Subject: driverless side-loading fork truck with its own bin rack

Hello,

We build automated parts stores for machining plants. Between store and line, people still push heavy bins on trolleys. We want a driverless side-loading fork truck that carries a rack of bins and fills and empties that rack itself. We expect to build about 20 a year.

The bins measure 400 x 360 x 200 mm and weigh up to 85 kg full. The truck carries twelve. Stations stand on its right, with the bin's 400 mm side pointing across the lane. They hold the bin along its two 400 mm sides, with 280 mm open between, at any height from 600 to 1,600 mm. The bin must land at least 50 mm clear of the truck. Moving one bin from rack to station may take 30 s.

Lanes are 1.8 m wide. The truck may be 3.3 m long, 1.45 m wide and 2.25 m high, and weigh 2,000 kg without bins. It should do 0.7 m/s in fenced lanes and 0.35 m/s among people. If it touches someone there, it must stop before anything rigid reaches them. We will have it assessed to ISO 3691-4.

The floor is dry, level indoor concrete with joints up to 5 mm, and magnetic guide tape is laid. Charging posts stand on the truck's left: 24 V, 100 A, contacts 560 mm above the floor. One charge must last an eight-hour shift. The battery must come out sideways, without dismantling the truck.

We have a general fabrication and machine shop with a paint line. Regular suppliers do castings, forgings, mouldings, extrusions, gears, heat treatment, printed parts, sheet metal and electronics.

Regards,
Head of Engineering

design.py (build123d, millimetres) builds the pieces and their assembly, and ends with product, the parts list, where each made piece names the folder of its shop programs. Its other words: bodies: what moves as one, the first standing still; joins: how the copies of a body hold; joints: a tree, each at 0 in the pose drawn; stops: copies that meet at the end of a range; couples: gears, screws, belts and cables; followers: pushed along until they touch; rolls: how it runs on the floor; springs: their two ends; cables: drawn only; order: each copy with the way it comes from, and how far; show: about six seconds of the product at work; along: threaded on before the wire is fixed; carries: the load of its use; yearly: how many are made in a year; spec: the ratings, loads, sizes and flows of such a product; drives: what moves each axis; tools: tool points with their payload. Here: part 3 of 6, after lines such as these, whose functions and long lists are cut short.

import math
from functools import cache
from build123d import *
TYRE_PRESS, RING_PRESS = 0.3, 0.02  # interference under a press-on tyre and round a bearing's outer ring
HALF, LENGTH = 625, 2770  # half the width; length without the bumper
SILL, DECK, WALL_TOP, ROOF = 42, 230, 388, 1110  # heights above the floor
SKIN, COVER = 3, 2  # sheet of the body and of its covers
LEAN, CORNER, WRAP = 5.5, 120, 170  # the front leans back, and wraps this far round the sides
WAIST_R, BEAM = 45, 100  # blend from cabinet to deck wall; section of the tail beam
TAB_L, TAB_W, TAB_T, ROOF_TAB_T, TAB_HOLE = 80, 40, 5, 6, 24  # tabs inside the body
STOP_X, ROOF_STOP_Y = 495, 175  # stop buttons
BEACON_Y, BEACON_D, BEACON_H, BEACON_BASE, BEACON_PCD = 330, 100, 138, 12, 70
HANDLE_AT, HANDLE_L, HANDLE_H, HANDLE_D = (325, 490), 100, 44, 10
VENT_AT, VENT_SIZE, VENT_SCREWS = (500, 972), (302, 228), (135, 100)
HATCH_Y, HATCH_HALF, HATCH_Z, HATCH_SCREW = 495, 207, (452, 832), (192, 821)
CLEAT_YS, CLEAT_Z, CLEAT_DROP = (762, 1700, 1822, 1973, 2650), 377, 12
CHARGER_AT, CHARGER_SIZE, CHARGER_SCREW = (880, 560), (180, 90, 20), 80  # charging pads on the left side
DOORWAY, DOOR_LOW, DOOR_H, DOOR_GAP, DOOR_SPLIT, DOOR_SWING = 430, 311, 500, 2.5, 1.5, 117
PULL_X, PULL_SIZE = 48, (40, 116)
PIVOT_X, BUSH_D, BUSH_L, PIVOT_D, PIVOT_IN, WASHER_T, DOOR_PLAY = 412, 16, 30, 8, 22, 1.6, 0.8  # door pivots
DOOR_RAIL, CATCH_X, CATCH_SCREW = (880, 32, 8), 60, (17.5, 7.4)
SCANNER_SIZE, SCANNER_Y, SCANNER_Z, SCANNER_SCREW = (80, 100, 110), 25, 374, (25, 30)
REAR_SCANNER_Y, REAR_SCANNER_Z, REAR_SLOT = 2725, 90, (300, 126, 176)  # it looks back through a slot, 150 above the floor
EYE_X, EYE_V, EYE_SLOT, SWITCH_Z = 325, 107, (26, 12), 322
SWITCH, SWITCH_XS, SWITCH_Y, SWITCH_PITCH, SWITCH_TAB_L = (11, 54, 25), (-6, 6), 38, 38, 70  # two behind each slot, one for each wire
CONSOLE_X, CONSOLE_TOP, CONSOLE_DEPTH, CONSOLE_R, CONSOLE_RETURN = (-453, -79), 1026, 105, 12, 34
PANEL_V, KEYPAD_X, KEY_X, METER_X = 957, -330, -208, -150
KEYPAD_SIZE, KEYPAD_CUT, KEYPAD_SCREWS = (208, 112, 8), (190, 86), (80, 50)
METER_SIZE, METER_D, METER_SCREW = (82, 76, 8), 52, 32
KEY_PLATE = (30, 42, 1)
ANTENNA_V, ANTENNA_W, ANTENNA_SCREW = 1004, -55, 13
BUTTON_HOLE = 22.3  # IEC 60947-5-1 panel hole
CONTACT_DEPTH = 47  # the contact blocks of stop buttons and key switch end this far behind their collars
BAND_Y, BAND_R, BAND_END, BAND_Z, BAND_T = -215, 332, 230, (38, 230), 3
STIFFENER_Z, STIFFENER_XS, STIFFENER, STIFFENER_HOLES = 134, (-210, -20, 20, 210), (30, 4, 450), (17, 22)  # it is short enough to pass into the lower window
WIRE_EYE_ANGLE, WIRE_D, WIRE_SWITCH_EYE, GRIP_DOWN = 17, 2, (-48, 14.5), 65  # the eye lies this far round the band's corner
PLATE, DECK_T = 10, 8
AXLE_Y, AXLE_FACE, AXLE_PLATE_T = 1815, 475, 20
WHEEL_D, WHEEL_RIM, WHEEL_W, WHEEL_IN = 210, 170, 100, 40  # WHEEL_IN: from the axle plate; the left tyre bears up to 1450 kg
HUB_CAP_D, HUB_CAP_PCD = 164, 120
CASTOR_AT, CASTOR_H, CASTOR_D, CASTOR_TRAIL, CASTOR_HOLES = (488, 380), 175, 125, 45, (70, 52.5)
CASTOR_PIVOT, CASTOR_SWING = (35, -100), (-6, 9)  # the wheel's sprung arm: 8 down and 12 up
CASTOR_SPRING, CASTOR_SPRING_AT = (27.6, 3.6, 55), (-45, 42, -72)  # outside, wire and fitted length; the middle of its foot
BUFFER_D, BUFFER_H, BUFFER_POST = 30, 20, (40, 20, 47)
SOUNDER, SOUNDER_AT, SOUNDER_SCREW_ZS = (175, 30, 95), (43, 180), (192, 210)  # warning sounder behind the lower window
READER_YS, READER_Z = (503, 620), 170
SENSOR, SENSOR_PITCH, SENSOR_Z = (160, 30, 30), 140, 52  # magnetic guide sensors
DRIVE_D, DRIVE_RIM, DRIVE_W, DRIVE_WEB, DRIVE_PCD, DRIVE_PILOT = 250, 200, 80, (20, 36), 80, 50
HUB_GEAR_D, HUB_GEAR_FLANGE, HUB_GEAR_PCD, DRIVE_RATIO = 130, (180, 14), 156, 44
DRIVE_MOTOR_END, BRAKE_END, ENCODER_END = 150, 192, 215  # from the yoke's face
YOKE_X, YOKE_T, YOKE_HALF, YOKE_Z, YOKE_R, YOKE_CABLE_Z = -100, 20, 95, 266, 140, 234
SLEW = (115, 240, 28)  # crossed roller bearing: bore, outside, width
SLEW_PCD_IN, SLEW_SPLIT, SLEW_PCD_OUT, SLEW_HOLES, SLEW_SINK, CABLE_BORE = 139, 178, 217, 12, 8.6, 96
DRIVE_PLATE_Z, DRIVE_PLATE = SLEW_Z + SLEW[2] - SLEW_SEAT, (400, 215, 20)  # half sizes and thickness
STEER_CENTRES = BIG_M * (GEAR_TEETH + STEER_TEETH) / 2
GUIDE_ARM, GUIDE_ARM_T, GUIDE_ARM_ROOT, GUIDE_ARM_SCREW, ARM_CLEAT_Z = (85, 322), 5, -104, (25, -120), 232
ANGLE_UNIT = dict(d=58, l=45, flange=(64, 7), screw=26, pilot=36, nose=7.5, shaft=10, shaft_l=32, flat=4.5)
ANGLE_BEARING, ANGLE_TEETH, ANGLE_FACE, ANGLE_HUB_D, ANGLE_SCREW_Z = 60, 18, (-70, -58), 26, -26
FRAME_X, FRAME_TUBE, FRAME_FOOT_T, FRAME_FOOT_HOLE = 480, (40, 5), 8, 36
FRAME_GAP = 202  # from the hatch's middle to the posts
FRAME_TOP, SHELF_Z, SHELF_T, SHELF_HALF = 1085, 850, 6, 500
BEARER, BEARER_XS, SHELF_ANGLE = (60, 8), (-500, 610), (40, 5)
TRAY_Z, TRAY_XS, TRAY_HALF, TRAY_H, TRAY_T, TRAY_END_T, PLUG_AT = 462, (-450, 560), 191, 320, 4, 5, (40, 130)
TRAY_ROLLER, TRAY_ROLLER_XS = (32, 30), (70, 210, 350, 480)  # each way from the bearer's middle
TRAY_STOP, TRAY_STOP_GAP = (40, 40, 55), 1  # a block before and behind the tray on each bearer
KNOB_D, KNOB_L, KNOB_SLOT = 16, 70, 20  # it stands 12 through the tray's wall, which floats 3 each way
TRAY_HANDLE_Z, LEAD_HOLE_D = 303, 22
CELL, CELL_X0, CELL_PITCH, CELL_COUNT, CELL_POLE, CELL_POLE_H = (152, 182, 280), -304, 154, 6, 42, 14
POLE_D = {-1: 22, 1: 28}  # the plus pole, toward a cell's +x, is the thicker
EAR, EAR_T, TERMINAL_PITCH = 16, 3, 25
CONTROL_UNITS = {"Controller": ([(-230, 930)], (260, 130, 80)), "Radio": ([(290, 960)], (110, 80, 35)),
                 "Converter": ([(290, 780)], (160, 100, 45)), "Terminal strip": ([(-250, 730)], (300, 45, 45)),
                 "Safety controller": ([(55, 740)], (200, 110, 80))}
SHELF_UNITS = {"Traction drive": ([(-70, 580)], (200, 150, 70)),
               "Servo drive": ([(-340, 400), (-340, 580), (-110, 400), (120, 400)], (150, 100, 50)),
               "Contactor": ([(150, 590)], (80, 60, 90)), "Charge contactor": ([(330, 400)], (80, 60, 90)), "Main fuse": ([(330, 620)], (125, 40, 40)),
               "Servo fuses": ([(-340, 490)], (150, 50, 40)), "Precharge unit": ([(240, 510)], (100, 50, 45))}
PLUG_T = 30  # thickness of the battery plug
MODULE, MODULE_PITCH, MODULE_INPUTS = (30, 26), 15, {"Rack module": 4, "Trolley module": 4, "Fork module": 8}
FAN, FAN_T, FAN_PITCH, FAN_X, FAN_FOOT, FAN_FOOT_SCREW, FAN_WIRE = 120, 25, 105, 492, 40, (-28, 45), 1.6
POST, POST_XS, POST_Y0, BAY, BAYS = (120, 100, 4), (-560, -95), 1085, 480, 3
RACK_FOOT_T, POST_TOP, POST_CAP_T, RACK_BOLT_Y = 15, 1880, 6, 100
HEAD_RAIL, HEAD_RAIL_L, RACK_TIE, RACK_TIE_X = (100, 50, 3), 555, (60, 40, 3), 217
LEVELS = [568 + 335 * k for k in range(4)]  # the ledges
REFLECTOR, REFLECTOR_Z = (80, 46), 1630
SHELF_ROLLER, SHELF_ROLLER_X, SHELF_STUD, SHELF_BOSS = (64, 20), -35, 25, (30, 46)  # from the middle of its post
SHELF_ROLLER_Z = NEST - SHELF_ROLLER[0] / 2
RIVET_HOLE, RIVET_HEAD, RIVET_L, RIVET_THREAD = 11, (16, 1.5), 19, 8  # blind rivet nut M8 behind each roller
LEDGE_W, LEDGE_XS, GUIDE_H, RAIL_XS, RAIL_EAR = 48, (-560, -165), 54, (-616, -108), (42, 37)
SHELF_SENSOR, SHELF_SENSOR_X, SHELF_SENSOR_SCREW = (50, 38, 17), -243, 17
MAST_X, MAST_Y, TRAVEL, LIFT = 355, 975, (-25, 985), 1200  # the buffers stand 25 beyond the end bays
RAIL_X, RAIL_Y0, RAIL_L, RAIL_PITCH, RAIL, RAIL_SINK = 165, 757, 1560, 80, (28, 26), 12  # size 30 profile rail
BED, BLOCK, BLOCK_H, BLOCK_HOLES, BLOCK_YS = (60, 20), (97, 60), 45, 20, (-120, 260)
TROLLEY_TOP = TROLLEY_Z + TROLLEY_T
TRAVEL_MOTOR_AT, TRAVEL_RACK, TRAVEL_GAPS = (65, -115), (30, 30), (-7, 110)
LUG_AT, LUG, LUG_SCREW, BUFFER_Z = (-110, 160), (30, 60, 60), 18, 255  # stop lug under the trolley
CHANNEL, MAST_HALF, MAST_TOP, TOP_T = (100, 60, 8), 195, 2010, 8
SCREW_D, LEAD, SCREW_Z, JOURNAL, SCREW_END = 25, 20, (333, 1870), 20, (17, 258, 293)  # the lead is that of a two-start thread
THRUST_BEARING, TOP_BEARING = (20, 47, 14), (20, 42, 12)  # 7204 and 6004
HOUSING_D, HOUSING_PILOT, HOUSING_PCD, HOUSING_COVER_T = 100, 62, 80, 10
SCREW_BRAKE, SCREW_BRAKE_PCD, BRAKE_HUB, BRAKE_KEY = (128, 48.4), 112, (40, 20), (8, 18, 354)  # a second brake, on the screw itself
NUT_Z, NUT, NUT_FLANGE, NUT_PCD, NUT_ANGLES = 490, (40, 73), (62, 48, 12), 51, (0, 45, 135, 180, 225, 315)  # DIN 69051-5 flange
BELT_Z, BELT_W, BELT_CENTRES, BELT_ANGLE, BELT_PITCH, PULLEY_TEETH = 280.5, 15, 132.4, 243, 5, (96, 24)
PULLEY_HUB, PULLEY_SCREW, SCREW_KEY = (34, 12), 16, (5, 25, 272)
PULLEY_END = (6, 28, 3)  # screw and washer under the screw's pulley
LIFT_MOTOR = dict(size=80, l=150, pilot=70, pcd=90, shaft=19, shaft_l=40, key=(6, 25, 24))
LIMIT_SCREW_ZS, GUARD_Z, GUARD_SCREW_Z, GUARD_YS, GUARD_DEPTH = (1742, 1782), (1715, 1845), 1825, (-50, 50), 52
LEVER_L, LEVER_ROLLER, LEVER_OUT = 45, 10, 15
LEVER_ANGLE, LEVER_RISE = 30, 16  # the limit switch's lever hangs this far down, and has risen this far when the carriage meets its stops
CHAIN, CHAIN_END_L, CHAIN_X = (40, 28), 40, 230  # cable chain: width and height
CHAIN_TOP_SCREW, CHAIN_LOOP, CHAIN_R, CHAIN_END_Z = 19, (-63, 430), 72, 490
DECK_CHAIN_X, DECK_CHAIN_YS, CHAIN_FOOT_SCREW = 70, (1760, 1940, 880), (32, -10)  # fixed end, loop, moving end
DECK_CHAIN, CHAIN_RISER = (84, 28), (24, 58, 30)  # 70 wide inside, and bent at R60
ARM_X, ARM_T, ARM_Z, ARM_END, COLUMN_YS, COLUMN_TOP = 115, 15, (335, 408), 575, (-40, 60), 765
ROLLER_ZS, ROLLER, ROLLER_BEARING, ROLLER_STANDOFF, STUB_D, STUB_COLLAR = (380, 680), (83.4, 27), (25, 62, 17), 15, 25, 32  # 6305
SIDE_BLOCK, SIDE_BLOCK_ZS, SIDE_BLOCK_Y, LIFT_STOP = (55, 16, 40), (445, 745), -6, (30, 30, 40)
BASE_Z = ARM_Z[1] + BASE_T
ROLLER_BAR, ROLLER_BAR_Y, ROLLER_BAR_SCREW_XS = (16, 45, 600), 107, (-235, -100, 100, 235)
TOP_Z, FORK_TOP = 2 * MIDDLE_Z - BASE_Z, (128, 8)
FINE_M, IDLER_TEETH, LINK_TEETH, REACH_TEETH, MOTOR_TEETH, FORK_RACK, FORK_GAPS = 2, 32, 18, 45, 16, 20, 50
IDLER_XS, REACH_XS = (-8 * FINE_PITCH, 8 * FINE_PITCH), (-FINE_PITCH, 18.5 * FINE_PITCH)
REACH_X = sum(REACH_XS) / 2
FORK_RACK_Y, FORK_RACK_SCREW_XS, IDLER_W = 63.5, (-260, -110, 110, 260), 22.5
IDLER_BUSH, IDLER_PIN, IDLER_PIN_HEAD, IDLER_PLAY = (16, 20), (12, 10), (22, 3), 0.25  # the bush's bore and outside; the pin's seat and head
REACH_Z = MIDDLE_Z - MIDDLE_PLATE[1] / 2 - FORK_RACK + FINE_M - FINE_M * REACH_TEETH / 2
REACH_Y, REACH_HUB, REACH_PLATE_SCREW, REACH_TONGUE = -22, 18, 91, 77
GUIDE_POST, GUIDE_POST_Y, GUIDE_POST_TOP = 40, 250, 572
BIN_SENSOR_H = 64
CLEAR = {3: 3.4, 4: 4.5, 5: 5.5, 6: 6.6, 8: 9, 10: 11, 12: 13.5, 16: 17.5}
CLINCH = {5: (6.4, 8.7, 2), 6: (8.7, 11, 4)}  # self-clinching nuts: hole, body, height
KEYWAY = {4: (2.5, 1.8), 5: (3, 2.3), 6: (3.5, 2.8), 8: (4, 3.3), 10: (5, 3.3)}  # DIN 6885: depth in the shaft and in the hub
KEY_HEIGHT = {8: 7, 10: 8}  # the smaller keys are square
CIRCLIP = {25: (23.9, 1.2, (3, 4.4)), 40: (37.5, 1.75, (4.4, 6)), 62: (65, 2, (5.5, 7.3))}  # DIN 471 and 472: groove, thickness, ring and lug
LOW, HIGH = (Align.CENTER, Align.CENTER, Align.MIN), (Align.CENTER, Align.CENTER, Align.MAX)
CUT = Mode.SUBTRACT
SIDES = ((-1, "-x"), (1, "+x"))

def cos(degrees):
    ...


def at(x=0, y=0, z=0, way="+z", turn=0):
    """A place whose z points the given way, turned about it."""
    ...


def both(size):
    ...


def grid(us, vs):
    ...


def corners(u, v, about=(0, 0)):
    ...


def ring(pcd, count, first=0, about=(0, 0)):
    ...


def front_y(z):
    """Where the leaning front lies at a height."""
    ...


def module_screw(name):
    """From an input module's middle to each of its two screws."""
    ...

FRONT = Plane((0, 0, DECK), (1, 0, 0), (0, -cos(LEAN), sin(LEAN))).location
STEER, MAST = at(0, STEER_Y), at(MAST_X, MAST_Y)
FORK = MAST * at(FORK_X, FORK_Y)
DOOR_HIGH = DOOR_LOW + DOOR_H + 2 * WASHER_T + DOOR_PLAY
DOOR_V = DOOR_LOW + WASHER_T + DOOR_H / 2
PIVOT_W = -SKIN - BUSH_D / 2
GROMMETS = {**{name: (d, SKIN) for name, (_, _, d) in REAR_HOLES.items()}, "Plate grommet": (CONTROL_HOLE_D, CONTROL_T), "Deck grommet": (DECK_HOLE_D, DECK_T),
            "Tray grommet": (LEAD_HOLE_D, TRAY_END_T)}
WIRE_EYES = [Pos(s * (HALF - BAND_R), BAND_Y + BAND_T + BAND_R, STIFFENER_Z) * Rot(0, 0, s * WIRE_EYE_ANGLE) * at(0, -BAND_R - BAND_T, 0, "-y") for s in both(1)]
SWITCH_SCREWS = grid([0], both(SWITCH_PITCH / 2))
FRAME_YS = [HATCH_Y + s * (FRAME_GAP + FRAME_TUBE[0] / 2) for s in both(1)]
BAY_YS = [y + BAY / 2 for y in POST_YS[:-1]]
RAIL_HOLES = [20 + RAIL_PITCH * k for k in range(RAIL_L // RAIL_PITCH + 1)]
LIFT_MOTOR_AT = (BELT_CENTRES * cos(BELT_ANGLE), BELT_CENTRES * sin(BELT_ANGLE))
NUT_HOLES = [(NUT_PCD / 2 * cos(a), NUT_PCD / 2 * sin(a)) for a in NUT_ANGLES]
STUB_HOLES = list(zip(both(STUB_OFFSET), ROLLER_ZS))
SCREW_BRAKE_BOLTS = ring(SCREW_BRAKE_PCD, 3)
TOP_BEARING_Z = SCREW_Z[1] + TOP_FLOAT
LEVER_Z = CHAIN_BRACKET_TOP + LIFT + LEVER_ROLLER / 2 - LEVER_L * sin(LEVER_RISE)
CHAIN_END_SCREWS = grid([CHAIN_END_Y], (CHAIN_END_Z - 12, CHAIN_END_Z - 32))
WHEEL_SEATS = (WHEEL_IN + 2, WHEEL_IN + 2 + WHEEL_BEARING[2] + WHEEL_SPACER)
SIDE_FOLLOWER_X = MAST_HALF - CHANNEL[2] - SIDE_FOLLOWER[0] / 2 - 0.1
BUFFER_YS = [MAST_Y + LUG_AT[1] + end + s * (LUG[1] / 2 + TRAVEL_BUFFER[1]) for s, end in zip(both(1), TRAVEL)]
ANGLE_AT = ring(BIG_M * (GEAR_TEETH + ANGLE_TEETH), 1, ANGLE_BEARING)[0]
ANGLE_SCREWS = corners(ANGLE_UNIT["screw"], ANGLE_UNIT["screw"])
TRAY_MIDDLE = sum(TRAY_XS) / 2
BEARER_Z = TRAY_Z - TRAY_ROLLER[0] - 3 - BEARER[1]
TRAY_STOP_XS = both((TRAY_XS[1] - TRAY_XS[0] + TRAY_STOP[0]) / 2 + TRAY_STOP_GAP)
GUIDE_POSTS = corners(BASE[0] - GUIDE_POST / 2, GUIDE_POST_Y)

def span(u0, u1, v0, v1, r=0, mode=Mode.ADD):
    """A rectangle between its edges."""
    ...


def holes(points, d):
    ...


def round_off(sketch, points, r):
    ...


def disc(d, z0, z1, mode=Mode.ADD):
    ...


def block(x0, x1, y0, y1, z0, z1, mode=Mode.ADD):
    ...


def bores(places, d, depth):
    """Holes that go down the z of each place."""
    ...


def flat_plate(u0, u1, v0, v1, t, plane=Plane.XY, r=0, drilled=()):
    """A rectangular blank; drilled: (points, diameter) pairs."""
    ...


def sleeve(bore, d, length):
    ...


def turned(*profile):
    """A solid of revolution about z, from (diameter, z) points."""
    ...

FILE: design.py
def make_dowel(d, length):
    return turned((0, 0), (0.8 * d, 0), (d, 0.1 * d), (d, length - 0.1 * d), (0.8 * d, length), (0, length))


def race_d(bearing):
    return bearing[0] + 0.32 * (bearing[1] - bearing[0])


def make_inner_ring(bearing):
    return sleeve(bearing[0], race_d(bearing), bearing[2])


def make_outer_ring(bearing):
    return sleeve(race_d(bearing) + 0.6, bearing[1], bearing[2])


def make_circlip(d):
    """The ring lies off centre, so that it thins toward its lugs."""
    groove, t, (width, lug) = CIRCLIP[d]
    with BuildPart() as clip:
        with BuildSketch():
            if groove < d:
                with Locations((0, 0.2 * width)):
                    Circle(groove / 2 + 0.8 * width)
                span(*both(1.45 * lug), -groove / 2 - lug, 0)
                Circle(groove / 2 + lug, mode=Mode.INTERSECT)
                Circle(groove / 2, mode=CUT)
            else:
                Circle(groove / 2)
                holes([(0, -0.2 * width)], groove - 1.6 * width)
                span(*both(1.3 * lug), -d, lug - groove / 2)
                Circle(groove / 2, mode=Mode.INTERSECT)
            span(*both(0.45 * lug), -d, 0, mode=CUT)
        extrude(amount=t)
    return clip.part


def key_seat(shaft, key, z):
    """The floor of a shaft's keyway, which faces +x."""
    return at(shaft / 2 - KEYWAY[key[0]][0], 0, z, "+x", 90)


def make_key(key):
    with BuildPart() as part:
        with BuildSketch():
            SlotOverall(key[1], key[0])
        extrude(amount=KEY_HEIGHT.get(key[0], key[0]))
    return part.part


def make_lock_nut():
    """KM4"""
    with BuildPart() as nut:
        add(turned((JOURNAL, 0), (26, 0), (32, -1.7), (32, -6), (JOURNAL, -6)))
        with PolarLocations(16, 4):
            Box(4, 4, 6, align=HIGH, mode=CUT)
    return nut.part


def make_buffer(d=BUFFER_D, high=BUFFER_H):
    with BuildPart() as buffer:
        disc(d, 0, high)
        disc(8, -20, 0)
        bores([at(z=high)], 8, 8)
    return buffer.part


def make_end_washer(end):
    screw, d, t = end
    return sleeve(CLEAR[screw], d, t)


def make_tray_roller():
    # The roller turns on needles, and is drawn as one with its stud
    d, w = TRAY_ROLLER
    with BuildPart() as roller:
        add(turned((0, -BEARER[1]), (10, -BEARER[1]), (10, 0), (20, 0), (20, 1), (d, 1), (d, 1 + w), (0, 1 + w)))
        with BuildSketch(Plane.XY.offset(1 + w)):
            RegularPolygon(2.5, 6, major_radius=False)
        extrude(amount=-4, mode=CUT)
    return roller.part


def make_knob():
    with BuildPart() as knob:
        disc(KNOB_D, -KNOB_L, 0)
        disc(28, 0, 20)
        with BuildSketch(Plane.XY.offset(20)):
            Circle(31.5)
            holes(ring(73, 7), 20)
        extrude(amount=20)
    return knob.part


def make_follower(size, stud, collar=None):
    # Its stud points down. The roller turns on needles and a side follower's collar is 0.5 off centre; both are drawn as one with the stud
    (d, w), (shank, length, _) = size, stud
    with BuildPart() as follower:
        add(turned((0, -length), (shank, -length), (shank, 0), (d - 5, 0), (d - 5, 1), (d, 1), (d, 1 + w), (0, 1 + w)))
        if collar:
            disc(collar[0], -collar[1], 0)
        with BuildSketch(Plane.XY.offset(1 + w)):
            RegularPolygon(shank / 4, 6, major_radius=False)
        extrude(amount=-4, mode=CUT)
    return follower.part


def make_shelf_roller():
    # The roller turns on a ball bearing, and is drawn as one with its stud and the long hexagon head of this
    (d, w), (boss, high) = SHELF_ROLLER, SHELF_BOSS
    with BuildPart() as roller:
        add(turned((0, -SHELF_STUD), (8, -SHELF_STUD), (8, 0), (16, 0), (16, 2), (d - 4, 2), (d, 4), (d, w), (d - 4, w + 2), (38, w + 2), (36, w - 3), (0, w - 3)))
        with BuildSketch(Plane.XY.offset(w - 3)):
            RegularPolygon(boss / 2, 6)
        extrude(amount=high - w + 3)
    return roller.part


def make_rivet_nut():
    # Its neck is drawn before it folds behind the wall
    (d, t), body, neck = RIVET_HEAD, RIVET_HOLE - 0.1, RIVET_THREAD - RIVET_L
    return turned((9, t), (d, t), (d, 0), (body, 0), (body, 0.4 - RIVET_L), (body - 0.8, -RIVET_L), (8, -RIVET_L), (8, neck), (9, neck))


def make_clinch_nut(d):
    shank, body, high = CLINCH[d]
    return turned((d, -0.9), (shank, -0.9), (shank, 0), (body, 0), (body, high), (d, high))


def make_nut(d, across_flats, t, high=0):
    """high: over the ring of a nylon-insert nut."""
    with BuildPart() as nut:
        with BuildSketch():
            RegularPolygon(across_flats / 2, 6, major_radius=False)
        extrude(amount=t)
        if high:
            add(turned((0, t), (0.94 * across_flats, t), (0.8 * across_flats, high), (0, high)))
        disc(d, 0, high or t, CUT)
    return nut.part


def make_eye_nut():
    with BuildPart() as nut:
        disc(16, 0, 10)
        with Locations(at(z=19, way="-y")):
            Torus(10, 3)
        disc(6, 0, 8, CUT)
    return nut.part


def make_grommet(name):
    d, t = GROMMETS[name]
    return turned((d - 3, 1.5), (d + 4, 1.5), (d + 4, 0), (d, 0), (d, -t), (d + 3, -t), (d, -t - 1.5), (d - 3, -t - 1.5))


def make_rope_grip():
    with BuildPart() as grip:
        Box(18, 9, 12)
        with Locations(*grid(both(5), [-8])):
            Box(6, 7, 6)
        Cylinder(WIRE_D / 2, 12, mode=CUT)
    return grip.part


def make_cleat():
    """Screwed from behind; its cable runs along x."""
    with BuildPart() as cleat:
        block(*both(7), -CLEAT_DROP - 7, 6, 0, 14)
        fillet(cleat.edges().filter_by(Axis.X).group_by(Axis.Z)[-1], 4)
        bores([at(7, -CLEAT_DROP, 8, "+x")], 8.5, 14)
        disc(5, 0, 9, CUT)
    return cleat.part


def make_tyre(rim, d, w):
    # As sold, its steel band has the rim's nominal size; it is drawn nearly as far stretched as it sits on the hub
    bore = rim + TYRE_PRESS - 0.09
    return turned((bore, 0), (d - 8, 0), (d, 4), (d, w - 4), (d - 8, w), (bore, w))


# ================================================================ Castor, below the top of its plate
CASTOR_AXLE = at(-CASTOR_TRAIL, 0, CASTOR_D / 2 - CASTOR_H, "-y")
CASTOR_HINGE = at(CASTOR_PIVOT[0], 0, CASTOR_PIVOT[1], "+y")
CASTOR_CROWN = CASTOR_SPRING_AT[2] + CASTOR_SPRING[2]


def make_castor_top():
    with BuildPart() as top:
        add(flat_plate(*both(87.5), *both(70), -3, r=12, drilled=[(corners(*CASTOR_HOLES), CLEAR[8])]))
        add(turned((0, -3), (46, -3), (59, -8), (12, -8), (12, -17.2), (18, -17.2), (12, -20), (0, -20)))
    return top.part


def make_castor_fork():
    """The swivelling head: a crown over the springs, and two legs that carry the arm's pivot."""
    (x, z), (spring_x, spring_y, _), d = CASTOR_PIVOT, CASTOR_SPRING_AT, CASTOR_SPRING[0]
    with BuildPart() as fork:
        with BuildSketch(Plane.XY.offset(CASTOR_CROWN)):
            span(spring_x - d / 2 - 4, x + 15, *both(spring_y + d / 2 + 4), 15)
        extrude(amount=3)
        for y in (-31.5, 27.5):
            with BuildSketch(Plane.XZ.offset(-y)):
                Polygon((-15, CASTOR_CROWN), (x - 14, z - 14), (x + 14, z - 14), (x + 14, CASTOR_CROWN), align=None)
            extrude(amount=-4)
        with Locations(*[(spring_x, y, CASTOR_CROWN) for y in both(spring_y)]):
            Cylinder(8, 8, align=HIGH)
        add(turned((0, -14), (64, -14), (59, -8.2), (0, -8.2)))
        disc(12.2, -30, 0, CUT)
        with Locations(CASTOR_HINGE):
            Cylinder(6, 63)
    return fork.part


def make_castor_arm():
    """It swings on the fork's pivot, and carries the axle and a seat for each spring."""
    (x, z), (spring_x, spring_y, seat), axle_z = CASTOR_PIVOT, CASTOR_SPRING_AT, CASTOR_D / 2 - CASTOR_H
    with BuildPart() as arm:
        for s in both(1):
            with BuildSketch(Plane.XZ.offset(-s * 25)):
                Polygon((x + 13, z - 13), (x + 13, z + 13), (spring_x + 16, seat), (spring_x - 16, seat), (spring_x - 16, axle_z - 14), align=None)
                holes([(x, z)], 12.2)
            extrude(amount=2.2, both=True)
            block(spring_x - 16, spring_x + 16, s * 25, s * (spring_y + 16), seat - 5, seat)
        with Locations(*[(spring_x, y, seat) for y in both(spring_y)]):
            Cylinder(8, 8, align=LOW)
        with Locations(CASTOR_AXLE):
            Cylinder(5, 62)
    return arm.part


def make_castor_spring():
    d, wire, length = CASTOR_SPRING
    return sleeve(d - 2 * wire, d, length)


def make_castor_wheel():
    r, half = CASTOR_D, 18.5
    side = [(10.2, 22.6), (22, 22.6), (22, 8), (84, 8), (96, half), (r - 10, half), (r, half - 5)]
    return turned(*side, *[(d, -z) for d, z in side[::-1]])


# ================================================================ Motors and gearing; z = 0 is the face that is bolted on
def make_gearbox(unit):
    d, l, journal, bolts = unit["d"], unit["l"], unit["shaft"] + 5, ring(unit["pcd"], 4, 45)
    with BuildPart() as box:
        disc(d, 0, l - 12)
        with BuildSketch(Plane.XY.offset(l)) as adapter:
            Rectangle(unit["motor"] + 2, unit["motor"] + 2)
            chamfer(adapter.vertices(), 0.25 * unit["motor"])
        extrude(amount=-12)
        disc(unit["pilot"] - 0.03, 1 - unit["nose"], 0)
        if "flange" in unit:
            size, t = unit["flange"]
            add(flat_plate(*both(size / 2), *both(size / 2), t, r=6, drilled=[(bolts, CLEAR[unit["tap"]])]))
        else:
            bores([at(x, y, way="-z") for x, y in bolts], unit["tap"], 12)
        disc(journal + 0.1, -unit["nose"], 15, CUT)
        disc(0.6 * d, 15, l / 2, CUT)
        disc(unit["motor"] / 4 + 1, l / 2, l, CUT)
    return box.part


def make_gearbox_shaft(unit):
    d, journal, carrier = unit["shaft"], unit["shaft"] + 5, 0.6 * unit["d"] - 1
    with BuildPart() as shaft:
        add(turned((0, -unit["shaft_l"]), (d - 1, -unit["shaft_l"]), (d, 0.5 - unit["shaft_l"]), (d, -unit["nose"]), (journal, -unit["nose"]),
                   (journal, 15.1), (carrier, 15.1), (carrier, unit["l"] / 2 - 0.1), (0, unit["l"] / 2 - 0.1)))
        with Locations(key_seat(d, unit["key"], -unit["key"][2])):
            add(make_key(unit["key"]), mode=CUT)
        bores([at(z=-unit["shaft_l"], way="-z")], unit["end"][0], 2.4 * unit["end"][0])
    return shaft.part


def servo_case(size, z0, length, shaft):
    """Stator and brake, then the encoder's cap; one socket for all faces -x."""
    end = z0 + length
    with BuildPart() as case:
        with BuildSketch(Plane.XY.offset(z0)) as section:
            Rectangle(size, size)
            chamfer(section.vertices(), 0.25 * size)
        extrude(amount=length - 20)
        disc(size - 4, end - 20, end)
        block(-size / 2 - 8, 4 - size / 2, *both(8), end - 18, end - 2)
        disc(shaft + 0.1, z0, end - 6, CUT)
        disc(size / 2 + 1, z0 + 14, end - 32, CUT)
    return case.part

def servo_rotor(size, z0, length, shaft):
    end = z0 + length
    return turned((0, z0), (shaft, z0), (shaft, z0 + 14.1), (size / 2, z0 + 14.1), (size / 2, end - 32.1), (shaft, end - 32.1), (shaft, end - 7), (0, end - 7))


def make_servo(unit):
    return servo_case(unit["motor"], unit["l"], unit["motor_l"], unit["motor"] / 4)


def make_servo_rotor(unit):
    with BuildPart() as rotor:
        add(servo_rotor(unit["motor"], unit["l"], unit["motor_l"], unit["motor"] / 4))
        disc(unit["motor"] / 4, unit["l"] / 2 + 0.4, unit["l"])
    return rotor.part


def make_lift_motor():
    unit = LIFT_MOTOR
    with BuildPart() as motor:
        add(flat_plate(*both(unit["size"] / 2), *both(unit["size"] / 2), 8, r=5, drilled=[(ring(unit["pcd"], 4, 45), CLEAR[5])]))
        disc(unit["pilot"] - 0.03, -3, 0)
        disc(unit["size"] - 2, 8, 16)
        add(servo_case(unit["size"] - 4, 16, unit["l"], unit["shaft"]))
        disc(unit["shaft"] + 0.1, -3, 16, CUT)
    return motor.part


def make_lift_rotor():
    unit = LIFT_MOTOR
    with BuildPart() as rotor:
        add(servo_rotor(unit["size"] - 4, 16, unit["l"], unit["shaft"]))
        disc(unit["shaft"], -unit["shaft_l"], 16)
        with Locations(key_seat(unit["shaft"], unit["key"], -unit["key"][2])):
            add(make_key(unit["key"]), mode=CUT)
    return rotor.part


HUB_FACE = YOKE_X - DRIVE_WEB[0]  # the wheel's seat on the hub gearbox


def make_hub_gearbox():
    (flange, t), d, z = HUB_GEAR_FLANGE, HUB_GEAR_D - 0.05, HUB_FACE + 20.5
    with BuildPart() as box:
        add(turned((80.1, z), (d - 4, z), (d, z + 2), (d, 0), (flange, 0), (flange, t), (21, t), (21, -30), (101, -30), (101, z + 30), (80.1, z + 30)))
        bores([at(x, y, t) for x, y in ring(HUB_GEAR_PCD, 6)], CLEAR[10], t)
    return box.part


def make_hub_output():
    z, pilot = HUB_FACE, DRIVE_PILOT - 0.05
    with BuildPart() as output:
        add(turned((0, z - 10), (pilot - 2, z - 10), (pilot, z - 9), (pilot, z), (110, z), (110, z + 20), (80, z + 20), (80, z + 50.6),
                   (100, z + 50.6), (100, -30.1), (0, -30.1)))
        bores([at(x, y, z, "-z") for x, y in ring(DRIVE_PCD, 6)], 10, 17)
    return output.part


def make_drive_motor():
    z0, z1, d = HUB_GEAR_FLANGE[1], DRIVE_MOTOR_END, HUB_GEAR_D
    with BuildPart() as motor:
        add(turned((20.1, z0), (d, z0), (d, z1 - 4), (d - 8, z1), (20.1, z1), (20.1, z1 - 18), (79, z1 - 18), (79, z0 + 18), (20.1, z0 + 18)))
        block(*both(28), d / 2 - 12, d / 2 + 50, 60, 125)  # terminal box
    return motor.part


def make_drive_rotor():
    z0, z1 = HUB_GEAR_FLANGE[1] + 18.1, DRIVE_MOTOR_END - 18.1
    return turned((0, -29.6), (20, -29.6), (20, z0), (78, z0), (78, z1), (20, z1), (20, BRAKE_END - 4), (10, BRAKE_END - 4), (10, ENCODER_END - 6), (0, ENCODER_END - 6))


def make_drive_brake():
    z0, z1 = DRIVE_MOTOR_END, BRAKE_END
    return turned((21, z0), (120, z0), (120, z0 + 6), (104, z0 + 6), (104, z0 + 14), (120, z0 + 14), (120, z1), (21, z1))


def make_drive_encoder():
    return turned((10.1, BRAKE_END), (58, BRAKE_END), (58, ENCODER_END), (0, ENCODER_END), (0, ENCODER_END - 5), (10.1, ENCODER_END - 5))


def make_angle_encoder():
    unit, (size, t) = ANGLE_UNIT, ANGLE_UNIT["flange"]
    with BuildPart() as case:
        add(flat_plate(*both(size / 2), *both(size / 2), t, r=4, drilled=[(ANGLE_SCREWS, CLEAR[5])]))
        disc(unit["d"], t, unit["l"])
        disc(unit["pilot"] - 0.03, 1 - unit["nose"], 0)
        disc(unit["shaft"] + 4.1, -unit["nose"], 20, CUT)
        disc(30.2, 20, 30, CUT)
    return case.part


def make_angle_shaft():
    unit = ANGLE_UNIT
    d, end, nose = unit["shaft"] - 0.02, -unit["shaft_l"], -unit["nose"] - 0.5
    with BuildPart() as shaft:
        add(turned((0, end), (d - 1, end), (d, end + 0.5), (d, nose), (d + 4, nose), (d + 4, 20.1), (30, 20.1), (30, 29.9), (0, 29.9)))
        block(unit["flat"], d, *both(d), end, nose - 4, CUT)
    return shaft.part


def slew_race(side):
    """The rings meet in the vee that the rollers run in."""
    d, w = SLEW_SPLIT + side * 0.1, SLEW[2]
    return (d, 0), (d, w / 2 - 7), (d + 14, w / 2), (d, w / 2 + 7), (d, w)


def make_slew_inner():
    with BuildPart() as part:
        add(turned((SLEW[0], 0), *slew_race(-1), (SLEW[0], SLEW[2])))
        bores([at(x, y, SLEW[2]) for x, y in ring(SLEW_PCD_IN, SLEW_HOLES, 15)], 8, SLEW[2])
    return part.part


def make_slew_outer():
    with BuildPart() as part:
        add(turned((SLEW[1], 0), *slew_race(1), (SLEW[1], SLEW[2])))
        with Locations(*[at(x, y, way="-z") for x, y in ring(SLEW_PCD_OUT, SLEW_HOLES, 15)]):
            CounterBoreHole(CLEAR[8] / 2, 7, SLEW_SINK)
    return part.part


def rail_section(gap=0):
    half, high = RAIL[0] / 2 + gap, RAIL[1] + gap
    side = [(half, 0), (half, 8), (half - 3.7, 12), (half - 3.7, 16), (half, 20), (half, high - 2), (half - 2, high)]
    with BuildSketch(Plane.XZ) as section:
        Polygon(*side, *[(-u, v) for u, v in side[::-1]], align=None)
    return section.sketch


def make_rail():
    with BuildPart() as rail:
        extrude(rail_section(), -RAIL_L)
        with Locations(*[(0, y, RAIL[1]) for y in RAIL_HOLES]):
            CounterBoreHole(CLEAR[8] / 2, 7, RAIL_SINK)
    return rail.part


def make_rail_block():
    with BuildPart() as part:
        block(*both(BLOCK[1] / 2), *both(35), 6, BLOCK_H)
        block(*both(BLOCK[1] / 2 - 1), *both(BLOCK[0] / 2), 6, BLOCK_H - 1)
        extrude(rail_section(0.05), BLOCK[0], both=True, mode=CUT)
        bores([at(x, y, BLOCK_H) for x, y in corners(BLOCK_HOLES, BLOCK_HOLES)], 8, 12)
    return part.part


def make_ball_screw():
    (z0, z1), (d, end, step), top = SCREW_Z, SCREW_END, TOP_BEARING_Z + TOP_BEARING[2] + 4
    with BuildPart() as screw:
        add(turned((0, end), (d - 1, end), (d, end + 0.5), (d, step), (JOURNAL, step), (JOURNAL, z0), (SCREW_D, z0), (SCREW_D, z1), (JOURNAL, z1),
                   (JOURNAL, top - 1), (JOURNAL - 2, top), (0, top)))
        with Locations(key_seat(d, SCREW_KEY, SCREW_KEY[2])):
            add(make_key(SCREW_KEY), mode=CUT)
        with Locations(key_seat(SCREW_D, BRAKE_KEY, BRAKE_KEY[2])):
            add(make_key(BRAKE_KEY), mode=CUT)
        bores([at(z=end, way="-z")], PULLEY_END[0], 16)
    return screw.part


def make_screw_brake():
    (d, high), (hub, hub_l) = SCREW_BRAKE, BRAKE_HUB
    with BuildPart() as brake:
        add(turned((hub + 0.2, 0), (d, 0), (d, high), (SCREW_D + 11, high), (SCREW_D + 11, hub_l + 1.2), (hub + 0.2, hub_l + 1.2)))
        bores([at(x, y, high) for x, y in SCREW_BRAKE_BOLTS], CLEAR[6], high)
    return brake.part


def make_brake_hub():
    # The friction disc and the encoder's wheel turn with it inside the brake
    (d, length), key = BRAKE_HUB, BRAKE_KEY[0]
    with BuildPart() as hub:
        add(sleeve(SCREW_D, d, length).moved(Pos(0, 0, 1)))
        block(0, SCREW_D / 2 + KEYWAY[key][1], *both(key / 2), 0, length + 1, CUT)
    return hub.part


def make_ball_nut():
    d, flats, t = NUT_FLANGE
    with BuildPart() as nut:
        with BuildSketch():
            Circle(d / 2)
            Rectangle(d, flats, mode=Mode.INTERSECT)
            holes(NUT_HOLES, CLEAR[6])
        extrude(amount=t)
        disc(NUT[0], -NUT[1], 0)
        disc(SCREW_D, -NUT[1], t, CUT)
    return nut.part


def pulley_d(teeth):
    return teeth * BELT_PITCH / math.pi - 1.14


def make_pulley(teeth, bore, key):
    """HTD 5M; z = 0 is the belt's middle, and the hub is on top."""
    d, half = pulley_d(teeth), BELT_W / 2 + 1
    with BuildPart() as pulley:
        with BuildSketch():
            Circle(d / 2)
            holes(ring(d - 1.2, teeth), 3.1)
        extrude(amount=half, both=True)
        for s in both(1):
            disc(d + 5, s * half, s * (half + 1.5))
        disc(PULLEY_HUB[0], half + 1.5, half + 1.5 + PULLEY_HUB[1])
        disc(bore, -20, 30, CUT)
        block(0, bore / 2 + KEYWAY[key[0]][1], *both(key[0] / 2), -20, 30, CUT)
        bores([at(PULLEY_HUB[0] / 2, 0, PULLEY_SCREW, "+x")], 5, PULLEY_HUB[0] / 2)
    return pulley.part


def belt_outline(off):
    big, small = (pulley_d(teeth) / 2 + off for teeth in PULLEY_TEETH)
    a = math.degrees(math.acos((big - small) / BELT_CENTRES))
    with BuildSketch() as outline:
        with BuildLine():
            back = CenterArc((0, 0), big, a, 360 - 2 * a)
            front = CenterArc((BELT_CENTRES, 0), small, -a, 2 * a)
            Line(back @ 1, front @ 0)
            Line(front @ 1, back @ 0)
        make_face()
    return outline.sketch


def make_belt():
    with BuildPart() as belt:
        extrude(belt_outline(1.7), BELT_W / 2, both=True)
        extrude(belt_outline(0), BELT_W / 2, both=True, mode=CUT)
    return belt.part


# ================================================================ Plug-in ends of the cable chains
def make_chain_foot():
    # The chain leaves toward +y
    with BuildPart() as foot:
        add(flat_plate(*both(DECK_CHAIN[0] / 2), -20, 0, TAB_T, drilled=[(grid(both(CHAIN_FOOT_SCREW[0]), CHAIN_FOOT_SCREW[1:]), CLEAR[5])]))
        block(*both(DECK_CHAIN[0] / 2), 0, CHAIN_END_L, 0, DECK_CHAIN[1])
    return foot.part


def make_chain_top():
    with BuildPart() as top:
        add(flat_plate(*both(CHAIN[0] / 2), *both(CHAIN_TOP_SCREW + 6), -5, drilled=[(grid([0], both(CHAIN_TOP_SCREW)), CLEAR[4])]))
        block(*both(CHAIN[0] / 2), *both(CHAIN[1] / 2), -CHAIN_END_L, -5)
    return top.part


def make_chain_end():
    with BuildPart() as end:
        block(*both(CHAIN[0] / 2), *both(CHAIN[1] / 2), -CHAIN_END_L, 0)
        bores([at(CHAIN[0] / 2, 0, z - CHAIN_END_Z, "+x") for _, z in CHAIN_END_SCREWS], 5, 8)
    return end.part


# ================================================================ Switches, sensors and fittings; z = 0 is the face that they sit on
def make_button_body():
    return turned((0, -13), (22, -13), (22, 0), (29.5, 0), (29.5, 10), (27.5, 11), (18.3, 11), (18.3, 5), (0, 5))


def make_button_nut():
    with BuildPart() as nut:
        add(sleeve(22, 29, 6))
        bores([at(x, y, 6) for x, y in ring(29, 6)], 3, 6)
    return nut.part


def make_contact_block():
    with BuildPart() as part:
        block(*both(14.7), *both(14.7), -19, -13)
        block(*both(10), *both(19), -CONTACT_DEPTH, -19)
    return part.part


def make_stop_head():
    with BuildPart() as head:
        disc(40, 26, 39)
        fillet(head.edges().group_by(Axis.Z)[-1], 8)
        disc(18, 10.2, 26)
    return head.part


def make_key_switch():
    with BuildPart() as switch:
        add(turned((0, -13), (22, -13), (22, 0), (29.5, 0), (29.5, 4), (25, 6), (17, 6), (17, 8), (0, 8)))
        block(*both(1.1), *both(4.5), 2, 8, CUT)
    return switch.part


def make_key_plate():
    w, h, t = KEY_PLATE
    return flat_plate(*both(w / 2), *both(h / 2), -t, r=2, drilled=[([(0, 0)], BUTTON_HOLE)])


KEYS = grid((8, 26, 44, 62), (-27, -9, 9, 27)) + grid((-70, -51, -32, -13), both(27))
LAMPS, LAMP = grid([80], both(20)), (6, 2)
DISPLAY = (-78, -6, -13, 13)


def make_keys():
    with BuildPart() as mat:
        block(*both(88), *both(38), 3, 4)
        with BuildSketch(Plane.XY.offset(4)):
            with Locations(*KEYS):
                Rectangle(13, 12)
        extrude(amount=KEYPAD_SIZE[2] - 3)
    return mat.part


def make_display():
    return flat_plate(*DISPLAY, -2, Plane.XY.offset(KEYPAD_SIZE[2]))


def make_keypad_lamp():
    d, deep = LAMP
    return turned((0, -deep), (d, -deep), (d, 0), (d / 2, 1), (0, 1))


def make_keypad():
    w, h, t = KEYPAD_SIZE
    with BuildPart() as case:
        add(flat_plate(*both(w / 2), *both(h / 2), t, r=4))
        add(flat_plate(*both(KEYPAD_CUT[0] / 2), *both(KEYPAD_CUT[1] / 2), -40, r=2))
        add([make_keys(), make_display()], mode=CUT)
        bores([at(x, y, t) for x, y in LAMPS], *LAMP)
        bores([at(x, y, way="-z") for x, y in corners(*KEYPAD_SCREWS)], 4, 6.5)
    return case.part


def make_meter():
    w, h, t = METER_SIZE
    with BuildPart() as meter:
        add(flat_plate(*both(w / 2), *both(h / 2), t, r=2))
        block(*both(w / 2 - 8), *both(h / 2 - 12), t - 1, t, CUT)
        disc(METER_D, -35, 0)
        bores([at(0, y, way="-z") for y in both(METER_SCREW)], 4, 6.5)
    return meter.part


def make_antenna():
    with BuildPart() as antenna:
        add(flat_plate(*both(16), *both(18), 12, r=3, drilled=[(grid([0], both(ANTENNA_SCREW)), CLEAR[4])]))
        disc(9, 12, 50)
        with Locations((0, 0, 58)):
            Sphere(13)
    return antenna.part


def make_beacon_base():
    with BuildPart() as base:
        disc(BEACON_D, 0, BEACON_BASE)
        disc(40, BEACON_BASE, 85)  # lamp and reflector
        bores([at(x, y, way="-z") for x, y in ring(BEACON_PCD, 3, 90)], 5, 9)
    return base.part


def make_beacon_dome():
    def outline(r, top):
        with BuildSketch(Plane.XZ) as half:
            Polygon((0, BEACON_BASE), (r, BEACON_BASE), (r, 56), (r - 4, 60), (r - 5, top), (0, top), align=None)
            round_off(half, [(r - 5, top)], r - 12)
        return half.sketch

    with BuildPart() as dome:
        revolve(outline(BEACON_D / 2, BEACON_H), Axis.Z)
        revolve(outline(BEACON_D / 2 - 2.5, BEACON_H - 2.5), Axis.Z, mode=CUT)
    return dome.part


def make_handle():
    half, high = HANDLE_L / 2, HANDLE_H - HANDLE_D / 2
    with BuildPart() as handle:
        with BuildLine(Plane.YZ):
            FilletPolyline((-half, 0), (-half, high), (half, high), (half, 0), radius=12)
        with BuildSketch():
            with Locations((0, -half)):
                Circle(HANDLE_D / 2)
        sweep()
        bores([at(0, y, way="-z") for y in both(half)], 5, 10)
    return handle.part


def make_pull():
    w, h = PULL_SIZE
    with BuildPart() as pull:
        for rim, amount, mode in ((0, 1.5, Mode.ADD), (4, -20, Mode.ADD), (8, -18, CUT), (8, 1.5, CUT)):
            with BuildSketch():
                SlotOverall(h - rim, w - rim, rotation=90)
            extrude(amount=amount, mode=mode)
    return pull.part


def make_catch():
    """Its poles lie on y = 0 and hold the steel door."""
    with BuildPart() as catch:
        add(flat_plate(*both(23), 0.8, 14, 3, r=3, drilled=[(grid(both(CATCH_SCREW[0]), [CATCH_SCREW[1]]), CLEAR[3])]))
        block(*both(12), 0.8, 14, 3, 13)
        block(*both(10), 0, 0.8, 3, 12)
    return catch.part


def make_socket():
    with BuildPart() as socket:
        add(turned((0, -20), (20, -20), (20, 0), (34, 0), (34, 3), (24, 4), (24, 8), (17, 8), (17, -4), (0, -4)))
        with Locations(*ring(11, 7)):
            Cylinder(0.75, 8)
    return socket.part


def make_scanner():
    w, deep, high = SCANNER_SIZE
    with BuildPart() as scanner:
        block(*both(w / 2), (w - deep) / 2, deep / 2, 0, high)
        fillet(scanner.edges().filter_by(Axis.Z).group_by(Axis.Y)[-1], 6)
        with Locations((0, (w - deep) / 2)):
            add(turned((0, 0), (w, 0), (w, 30), (w - 14, 32), (w - 4, high - 16), (w, high - 14), (w, high), (0, high)))
        bores([at(x, SCANNER_SCREW[1], way="-z") for x in both(SCANNER_SCREW[0])], 5, 10)
    return scanner.part


def make_wire_switch():
    """Its eye reaches out through the front, toward -y. A taut wire holds the eye out against 2 N; 1.5 of slack opens both contacts."""
    w, length, high = SWITCH
    with BuildPart() as switch:
        add(flat_plate(*both(w / 2), *both(length / 2), high, r=2))
        bores([at(x, y, way="-z") for x, y in SWITCH_SCREWS], 4, 9)
        add(flat_plate(*both(w / 2 - 1), WIRE_SWITCH_EYE[0] - 6, 3 - length / 2, 4, Plane.XY.offset(WIRE_SWITCH_EYE[1] - 2), 3, [([(0, WIRE_SWITCH_EYE[0])], 5)]))
    return switch.part


def make_charging_block():
    w, h, t = CHARGER_SIZE
    with BuildPart() as part:
        add(flat_plate(*both(w / 2), *both(h / 2), t - 4, r=6, drilled=[(grid(both(CHARGER_SCREW), [0]), CLEAR[6])]))
    return part.part


def make_charging_pad():
    return flat_plate(*both(CHARGER_SCREW - 12), *both(14), 4, r=3)


def make_guide_sensor():
    length, high, deep = SENSOR
    return flat_plate(*both(length / 2), *both(high / 2), deep, r=3, drilled=[(grid(both(SENSOR_PITCH / 2), [0]), CLEAR[5])])


def make_marker_reader():
    half = (READER_YS[1] - READER_YS[0]) / 2
    with BuildPart() as reader:
        add(flat_plate(*both(half + 12), -110, 15, 30, r=8))
        bores([at(x, way="-z") for x in both(half)], 6, 12)
    return reader.part


def make_sounder():
    length, deep, high = SOUNDER
    with BuildPart() as sounder:
        with BuildSketch(Plane.XZ) as outline:
            span(0, length, 0, high)
            round_off(outline, grid([length], (0, high)), 25)
        extrude(amount=deep / 2, both=True)
        bores([at(0, 0, z - SOUNDER_AT[1], "-x") for z in SOUNDER_SCREW_ZS], 5, 12)
    return sounder.part


def make_proximity_switch():
    return turned((0, 0), (12, 0), (12, 50), (8, 52), (8, 60), (0, 60))


def make_limit_switch():
    """y is up; its head hangs below the guard."""
    low, high = LIMIT_SCREW_ZS
    with BuildPart() as switch:
        add(flat_plate(*both(17), low - 15, high + 15, 30, r=4, drilled=[(grid([0], LIMIT_SCREW_ZS), CLEAR[5])]))
        block(*both(8), LEVER_Z - 5, low - 15, LEVER_OUT - 9, LEVER_OUT + 9)
        bores([at(8, LEVER_Z, LEVER_OUT, "+x")], 6.1, 13)
    return switch.part


def make_limit_lever():
    """About z, and along x to its roller, which the chain bracket lifts."""
    with BuildPart() as lever:
        disc(6, -8.1, 4.9)
        disc(10, -12, -8.1)
        block(0, LEVER_L, *both(3), -12, -8.1)
        with Locations((LEVER_L, 0)):
            disc(LEVER_ROLLER, -20, -12)
            disc(6, -12, -8.1)
    return lever.part


def make_bin_sensor():
    """It looks toward -y, and is screwed into the top of its post."""
    with BuildPart() as sensor:
        add(flat_plate(*both(GUIDE_POST / 2), *both(12), BIN_SENSOR_H, r=3))
        bores([at(0, -12, z, "-y") for z in (24, 46)], 16, 2)
        disc(6, -10, 0)
    return sensor.part


def make_reflector():
    return flat_plate(*both(REFLECTOR[0] / 2), *both(REFLECTOR[1] / 2), 3, r=2)


def make_shelf_sensor():
    """It looks through its tab, across the shelf."""
    w, high, t = SHELF_SENSOR
    return flat_plate(*both(w / 2), *both(high / 2), t, r=3, drilled=[(grid(both(SHELF_SENSOR_SCREW), [0]), CLEAR[4])])


def make_cable_tie():
    with BuildPart() as tie:
        add(sleeve(7, 10, 5))
        block(4, 10, *both(3), 0, 5)
        block(10, 26, *both(0.6), 0.5, 4.5)
        block(*both(9.5), -10, -4.5, -7, 12)  # its mount
    return tie.part


# ================================================================ Battery and electric units
def make_cell():
    w, deep, high = CELL
    with BuildPart() as cell:
        add(flat_plate(*both(w / 2), *both(deep / 2), high, r=6))
        for sign, d in POLE_D.items():
            with Locations((sign * CELL_POLE, 0, high)):
                Cylinder(d / 2, CELL_POLE_H, align=LOW)
        with Locations((0, 45, high)):
            Cylinder(17, 10, align=LOW)  # valve
    return cell.part


def make_battery_plug():
    # Plug and socket are drawn as one
    with BuildPart() as plug:
        add(flat_plate(*both(PLUG_AT[0] + 10), *both(20), PLUG_T, r=3, drilled=[(grid(both(PLUG_AT[0]), [0]), CLEAR[5])]))
        block(*both(30), *both(48), 0, PLUG_T)
    return plug.part


def make_unit(name):
    """A boxed unit with an ear at each end; its terminals stand in a row along x, at the +y edge."""
    length, width, high = {**CONTROL_UNITS, **SHELF_UNITS}[name][1]
    with BuildPart() as unit:
        add(flat_plate(*both(length / 2 + EAR), *both(width / 2), EAR_T, r=3, drilled=[(grid(both((length + EAR) / 2), [0]), CLEAR[5])]))
        block(*both(length / 2), *both(width / 2), EAR_T, high - 10)
        with Locations((0, width / 2 - 14, high - 10)):
            with GridLocations(TERMINAL_PITCH, 0, int(length // TERMINAL_PITCH), 1):
                Box(TERMINAL_PITCH - 4, 18, 10, align=LOW)
    return unit.part


def make_input_module(name):
    """Its M8 sockets stand in a row along y: the bus in, an input for each sensor, and the bus out."""
    (w, high), screw = MODULE, module_screw(name)
    with BuildPart() as module:
        add(flat_plate(*both(w / 2), *both(screw + 5), high, r=3, drilled=[(grid([0], both(screw)), CLEAR[4])]))
        with Locations((0, 0, high)):
            with GridLocations(0, MODULE_PITCH, 1, MODULE_INPUTS[name] + 2):
                Cylinder(5, 5, align=LOW)
    return module.part


def make_fan_frame():
    with BuildPart() as frame:
        add(flat_plate(*both(FAN / 2), *both(FAN / 2), FAN_T, r=6, drilled=[([(0, 0)], FAN - 4.4), (corners(FAN_PITCH / 2, FAN_PITCH / 2), 4.3)]))
        with PolarLocations(0, 2):
            Box(FAN - 2, 4, 3, align=LOW, rotation=(0, 0, 45))
            Box(FAN - 2, 4, 3, align=LOW, rotation=(0, 0, -45))
        disc(42, 0, 3)
        disc(8, 3, 15)
    return frame.part


def make_fan_guard():
    with BuildPart() as guard:
        with BuildSketch():
            for r in range(FAN // 2 - 2, 0, -8):
                Circle(r)
                Circle(r - FAN_WIRE, mode=CUT)
            for angle in both(45):
                Rectangle(FAN_PITCH / cos(45), FAN_WIRE, rotation=angle)
            with Locations(*corners(FAN_PITCH / 2, FAN_PITCH / 2)):
                Circle(4)
                Circle(CLEAR[4] / 2, mode=CUT)
        extrude(amount=FAN_WIRE)
    return guard.part


def make_fan_rotor():
    with BuildPart() as rotor:
        disc(42, 3.1, FAN_T - 1)
        with PolarLocations(37, 7):
            with Locations((0, 0, 14)):
                Box(36, 26, 1.5, rotation=(40, 0, 0))
        disc(8.1, 3.1, 15.1, CUT)
    return rotor.part


# ================================================================ Where each copy stands, body by body
def on(frames, places):
    return [frame * place for frame in frames for place in places]


def up(points, z, way="+z"):
    return [at(x, y, z, way) for x, y in points]


def sideways(x, points):
    """On both sides of the truck, pointing outward."""
    return [at(s * x, y, z, way) for s, way in SIDES for y, z in points]


def pair(x, t, y=0, z=0):
    """A plate t thick on each side, its outer face at x."""
    return [at(-x, y, z), at(x - t, y, z)]


def facing(x, y=0, z=0):
    """The left one is the right one turned half round."""
    return [at(-x, y, z, turn=180), at(x, y, z)]


def gearmotor(name, face):
    return {f"{name} gearbox": [face], f"{name} motor": [face]}


def gearmotor_output(name, face, unit, pinion):
    end, t = -unit["shaft_l"] - 0.5, unit["end"][2]
    return {f"{name} shaft": [face], pinion: [face], f"{name} key": [face * key_seat(unit["shaft"], unit["key"], -unit["key"][2])],
            f"{name} end washer": [face * at(z=end, way="-z")], f"{name} end screw": [face * at(z=end - t, way="-z")]}


def face_screws(face, unit, z, way="+z"):
    return on([face], up(ring(unit["pcd"], 4, 45), z, way))


def bushed(name, pin, turn):
    """A gear and its bush, on a pin."""
    middle = pin * at(z=IDLER_PLAY + IDLER_W / 2, turn=turn)
    return {name: [middle], "Idler bush": [middle * at(z=-FORK_RACK / 2)]}


def load_wheel(axle):
    return {"Wheel hub": [axle], "Load tyre": [axle * at(z=WHEEL_IN)], "Wheel outer ring": [axle * at(z=z) for z in WHEEL_SEATS],
            "Hub cap": [axle * at(z=WHEEL_IN + WHEEL_W)], "Hub cap screw": on([axle], up(ring(HUB_CAP_PCD, 3, 90), WHEEL_IN + WHEEL_W + SKIN))}


def door(s):
    return {"Door": [FRONT * at(0, DOOR_V, turn=90 - 90 * s)], "Door pull": [FRONT * at(s * PULL_X, DOOR_V)],
            "Door bush": [FRONT * at(s * PIVOT_X, v, PIVOT_W, "+y") for v in (DOOR_V - DOOR_H / 2, DOOR_V + DOOR_H / 2 - BUSH_L)]}


def main_roller(stub):
    seat = stub * at(z=ROLLER_STANDOFF)
    return {"Main roller": [seat], "Roller outer ring": [seat], "Roller circlip": [seat * at(z=ROLLER_BEARING[2])]}


AXLES = sideways(AXLE_FACE, [(AXLE_Y, WHEEL_D / 2)])
CASTORS = up(grid(both(CASTOR_AT[0]), CASTOR_AT[1:]), CASTOR_H)
CASTOR_FORKS = on(CASTORS, [at(turn=-90)])
HUB_GEAR = STEER * at(YOKE_X, 0, DRIVE_D / 2, "-x", 180)
DRIVE_AXLE = STEER * at(0, 0, DRIVE_D / 2, "+x")
STEER_MOTOR = STEER * at(0, -STEER_CENTRES, DRIVE_PLATE_Z + DRIVE_PLATE[2], turn=-90)
ANGLE_ENCODER = STEER * at(*ANGLE_AT, DRIVE_PLATE_Z + DRIVE_PLATE[2])
ANGLE_PINION = ANGLE_ENCODER * at(turn=ANGLE_BEARING + 180 / ANGLE_TEETH)
GUIDE_SENSORS = [at(0, LENGTH - PLATE, SENSOR_Z, "-y"), STEER * at(0, GUIDE_ARM_T - GUIDE_ARM[1], SENSOR_Z, "+y")]
SENSOR_SCREWS = up(grid(both(SENSOR_PITCH / 2), [0]), SENSOR[2])
RAIL_XS_ON_DECK = [MAST_X + x for x in both(RAIL_X)]

BUFFER_POSTS = [at(MAST_X + LUG_AT[0], y, DECK, turn=a) for y, a in zip(BUFFER_YS, (0, 180))]
SWITCH_TABS = [at(x, front_y(SWITCH_Z) + SKIN / cos(LEAN), SWITCH_Z - TAB_T) for x in both(EYE_X)]
WIRE_SWITCHES = on(SWITCH_TABS, up(grid(SWITCH_XS, [SWITCH_Y]), TAB_T))
BAND_SCREWS = [at(x, BAND_Y, STIFFENER_Z, "-y") for x in STIFFENER_XS]
BAND_EYES = on(WIRE_EYES, [at(z=-BAND_T - 0.1, way="-z", turn=90)])
CATCHES = [FRONT * at(x, v, -SKIN, way, turn) for v, way, turn in ((DOOR_LOW, "+y", 0), (DOOR_HIGH, "-y", 180)) for x in both(CATCH_X)]
STOPS = up(grid(both(STOP_X), [ROOF_STOP_Y]), ROOF) + up(grid(both(STOP_X), [LENGTH - BEAM / 2]), WALL_TOP + BEAM)
KEY, KEYPAD, METER = (FRONT * at(x, PANEL_V, w) for x, w in ((KEY_X, KEY_PLATE[2]), (KEYPAD_X, 0), (METER_X, 0)))
ANTENNA = FRONT * at(CONSOLE_X[1], ANTENNA_V, ANTENNA_W, "+x")
BEACON, HANDLE = at(0, BEACON_Y, ROOF), at(*HANDLE_AT, ROOF)
CHARGER = at(-HALF, *CHARGER_AT, "-x")
CONTROL = at(0, FRAME_YS[0] - FRAME_TUBE[0] / 2, 0, "-y")
SHELF_TOP = SHELF_Z + SHELF_T
FAN_FACE = at(FAN_X, *VENT_AT, "+x")
TRAY = at(0, HATCH_Y, TRAY_Z)
BEARERS = [at(TRAY_MIDDLE, HATCH_Y + s * FRAME_GAP, BEARER_Z, turn=90 + 90 * s) for s in both(1)]
TRAY_STOPS = [at(TRAY_MIDDLE + x, HATCH_Y + y, BEARER_Z + BEARER[1]) for x in TRAY_STOP_XS for y in both(FRAME_GAP - BEARER[1] - TRAY_STOP[1] / 2)]
REAR_SCANNER = at(0, REAR_SCANNER_Y, REAR_SCANNER_Z, turn=180)
CELL_XS = [CELL_X0 + CELL_PITCH * k for k in range(CELL_COUNT)]
TRAY_END_XS = (CELL_XS[0] - CELL_PITCH / 2 - TRAY_END_T, CELL_XS[-1] + CELL_PITCH / 2)
# The cells in the order of the string, from minus to plus: the front row is turned half round and runs to the left, and the rear row runs back
CELLS = [TRAY * at(x, s * (CELL[1] / 2 + 1), TRAY_T, turn=90 - 90 * s) for s in both(1) for x in CELL_XS[::s]]
PLUG = TRAY * at(TRAY_END_XS[1] + TRAY_END_T, 0, PLUG_AT[1], "+x")
TRAY_HANDLE = TRAY * at(TRAY_END_XS[1] + TRAY_END_T, 0, TRAY_HANDLE_Z, "+x", 90)
HEAD_RAIL_Z = POST_TOP + POST_CAP_T + HEAD_RAIL[1] / 2
SHELF_FACES = [(y + s * (POST[1] - BAY) / 2, z, way) for s, way in ((1, "+y"), (-1, "-y")) for y in BAY_YS for z in LEVELS]
RIVET_NUTS = [[at(x + SHELF_ROLLER_X, y, z + SHELF_ROLLER_Z, way) for y, z, way in SHELF_FACES] for x in POST_XS]
SHELF_SENSORS = [at(SHELF_SENSOR_X, y + RIVET_HEAD[1], z + GUIDE_H + SHELF_SENSOR[1] / 2, "-y") for y, z, way in SHELF_FACES if way == "+y"]
TRAVEL_MOTOR = MAST * at(*TRAVEL_MOTOR_AT, TROLLEY_TOP)
LIFT_FACE = MAST * at(*LIFT_MOTOR_AT, TROLLEY_TOP)
SCREW_PULLEY, MOTOR_PULLEY = MAST * at(z=BELT_Z, way="-z"), MAST * at(*LIFT_MOTOR_AT, BELT_Z)
THRUST_ZS = [SCREW_Z[0] - k * THRUST_BEARING[2] for k in (2, 1)]
STUBS = on([MAST], sideways(ARM_X + ARM_T, STUB_HOLES))
SIDE_FOLLOWERS = [MAST * at(x, SIDE_BLOCK_Y + SIDE_BLOCK[1] / 2, z, "+y") for x in both(SIDE_FOLLOWER_X) for z in SIDE_BLOCK_ZS]
LEVER = MAST * at(MAST_HALF + LEVER_OUT, 0, LEVER_Z, "-y", -LEVER_ANGLE)
REACH_MOTOR = FORK * at(REACH_X, REACH_Y, REACH_Z, "-y", 180)
REACH_PINS = [FORK * at(x, REACH_Y + PLATE, REACH_Z, "+y") for x in REACH_XS]
SCREW_BRAKE_AT = MAST * at(z=SCREW_Z[0] + HOUSING_COVER_T)
RACK_PITCH_H = FORK_RACK - FINE_M
POSTS = [FORK * at(x, y, BASE_Z, turn=0 if x > 0 else 180) for x, y in GUIDE_POSTS]
BAR_Y = ROLLER_BAR_Y + ROLLER_BAR[0] / 2
LOWER_BARS = [FORK * at(0, -BAR_Y, BASE_Z), FORK * at(0, BAR_Y, BASE_Z, turn=180)]
UPPER_BARS = [FORK * at(0, -BAR_Y, TOP_Z, "-z", 180), FORK * at(0, BAR_Y, TOP_Z, "-z")]
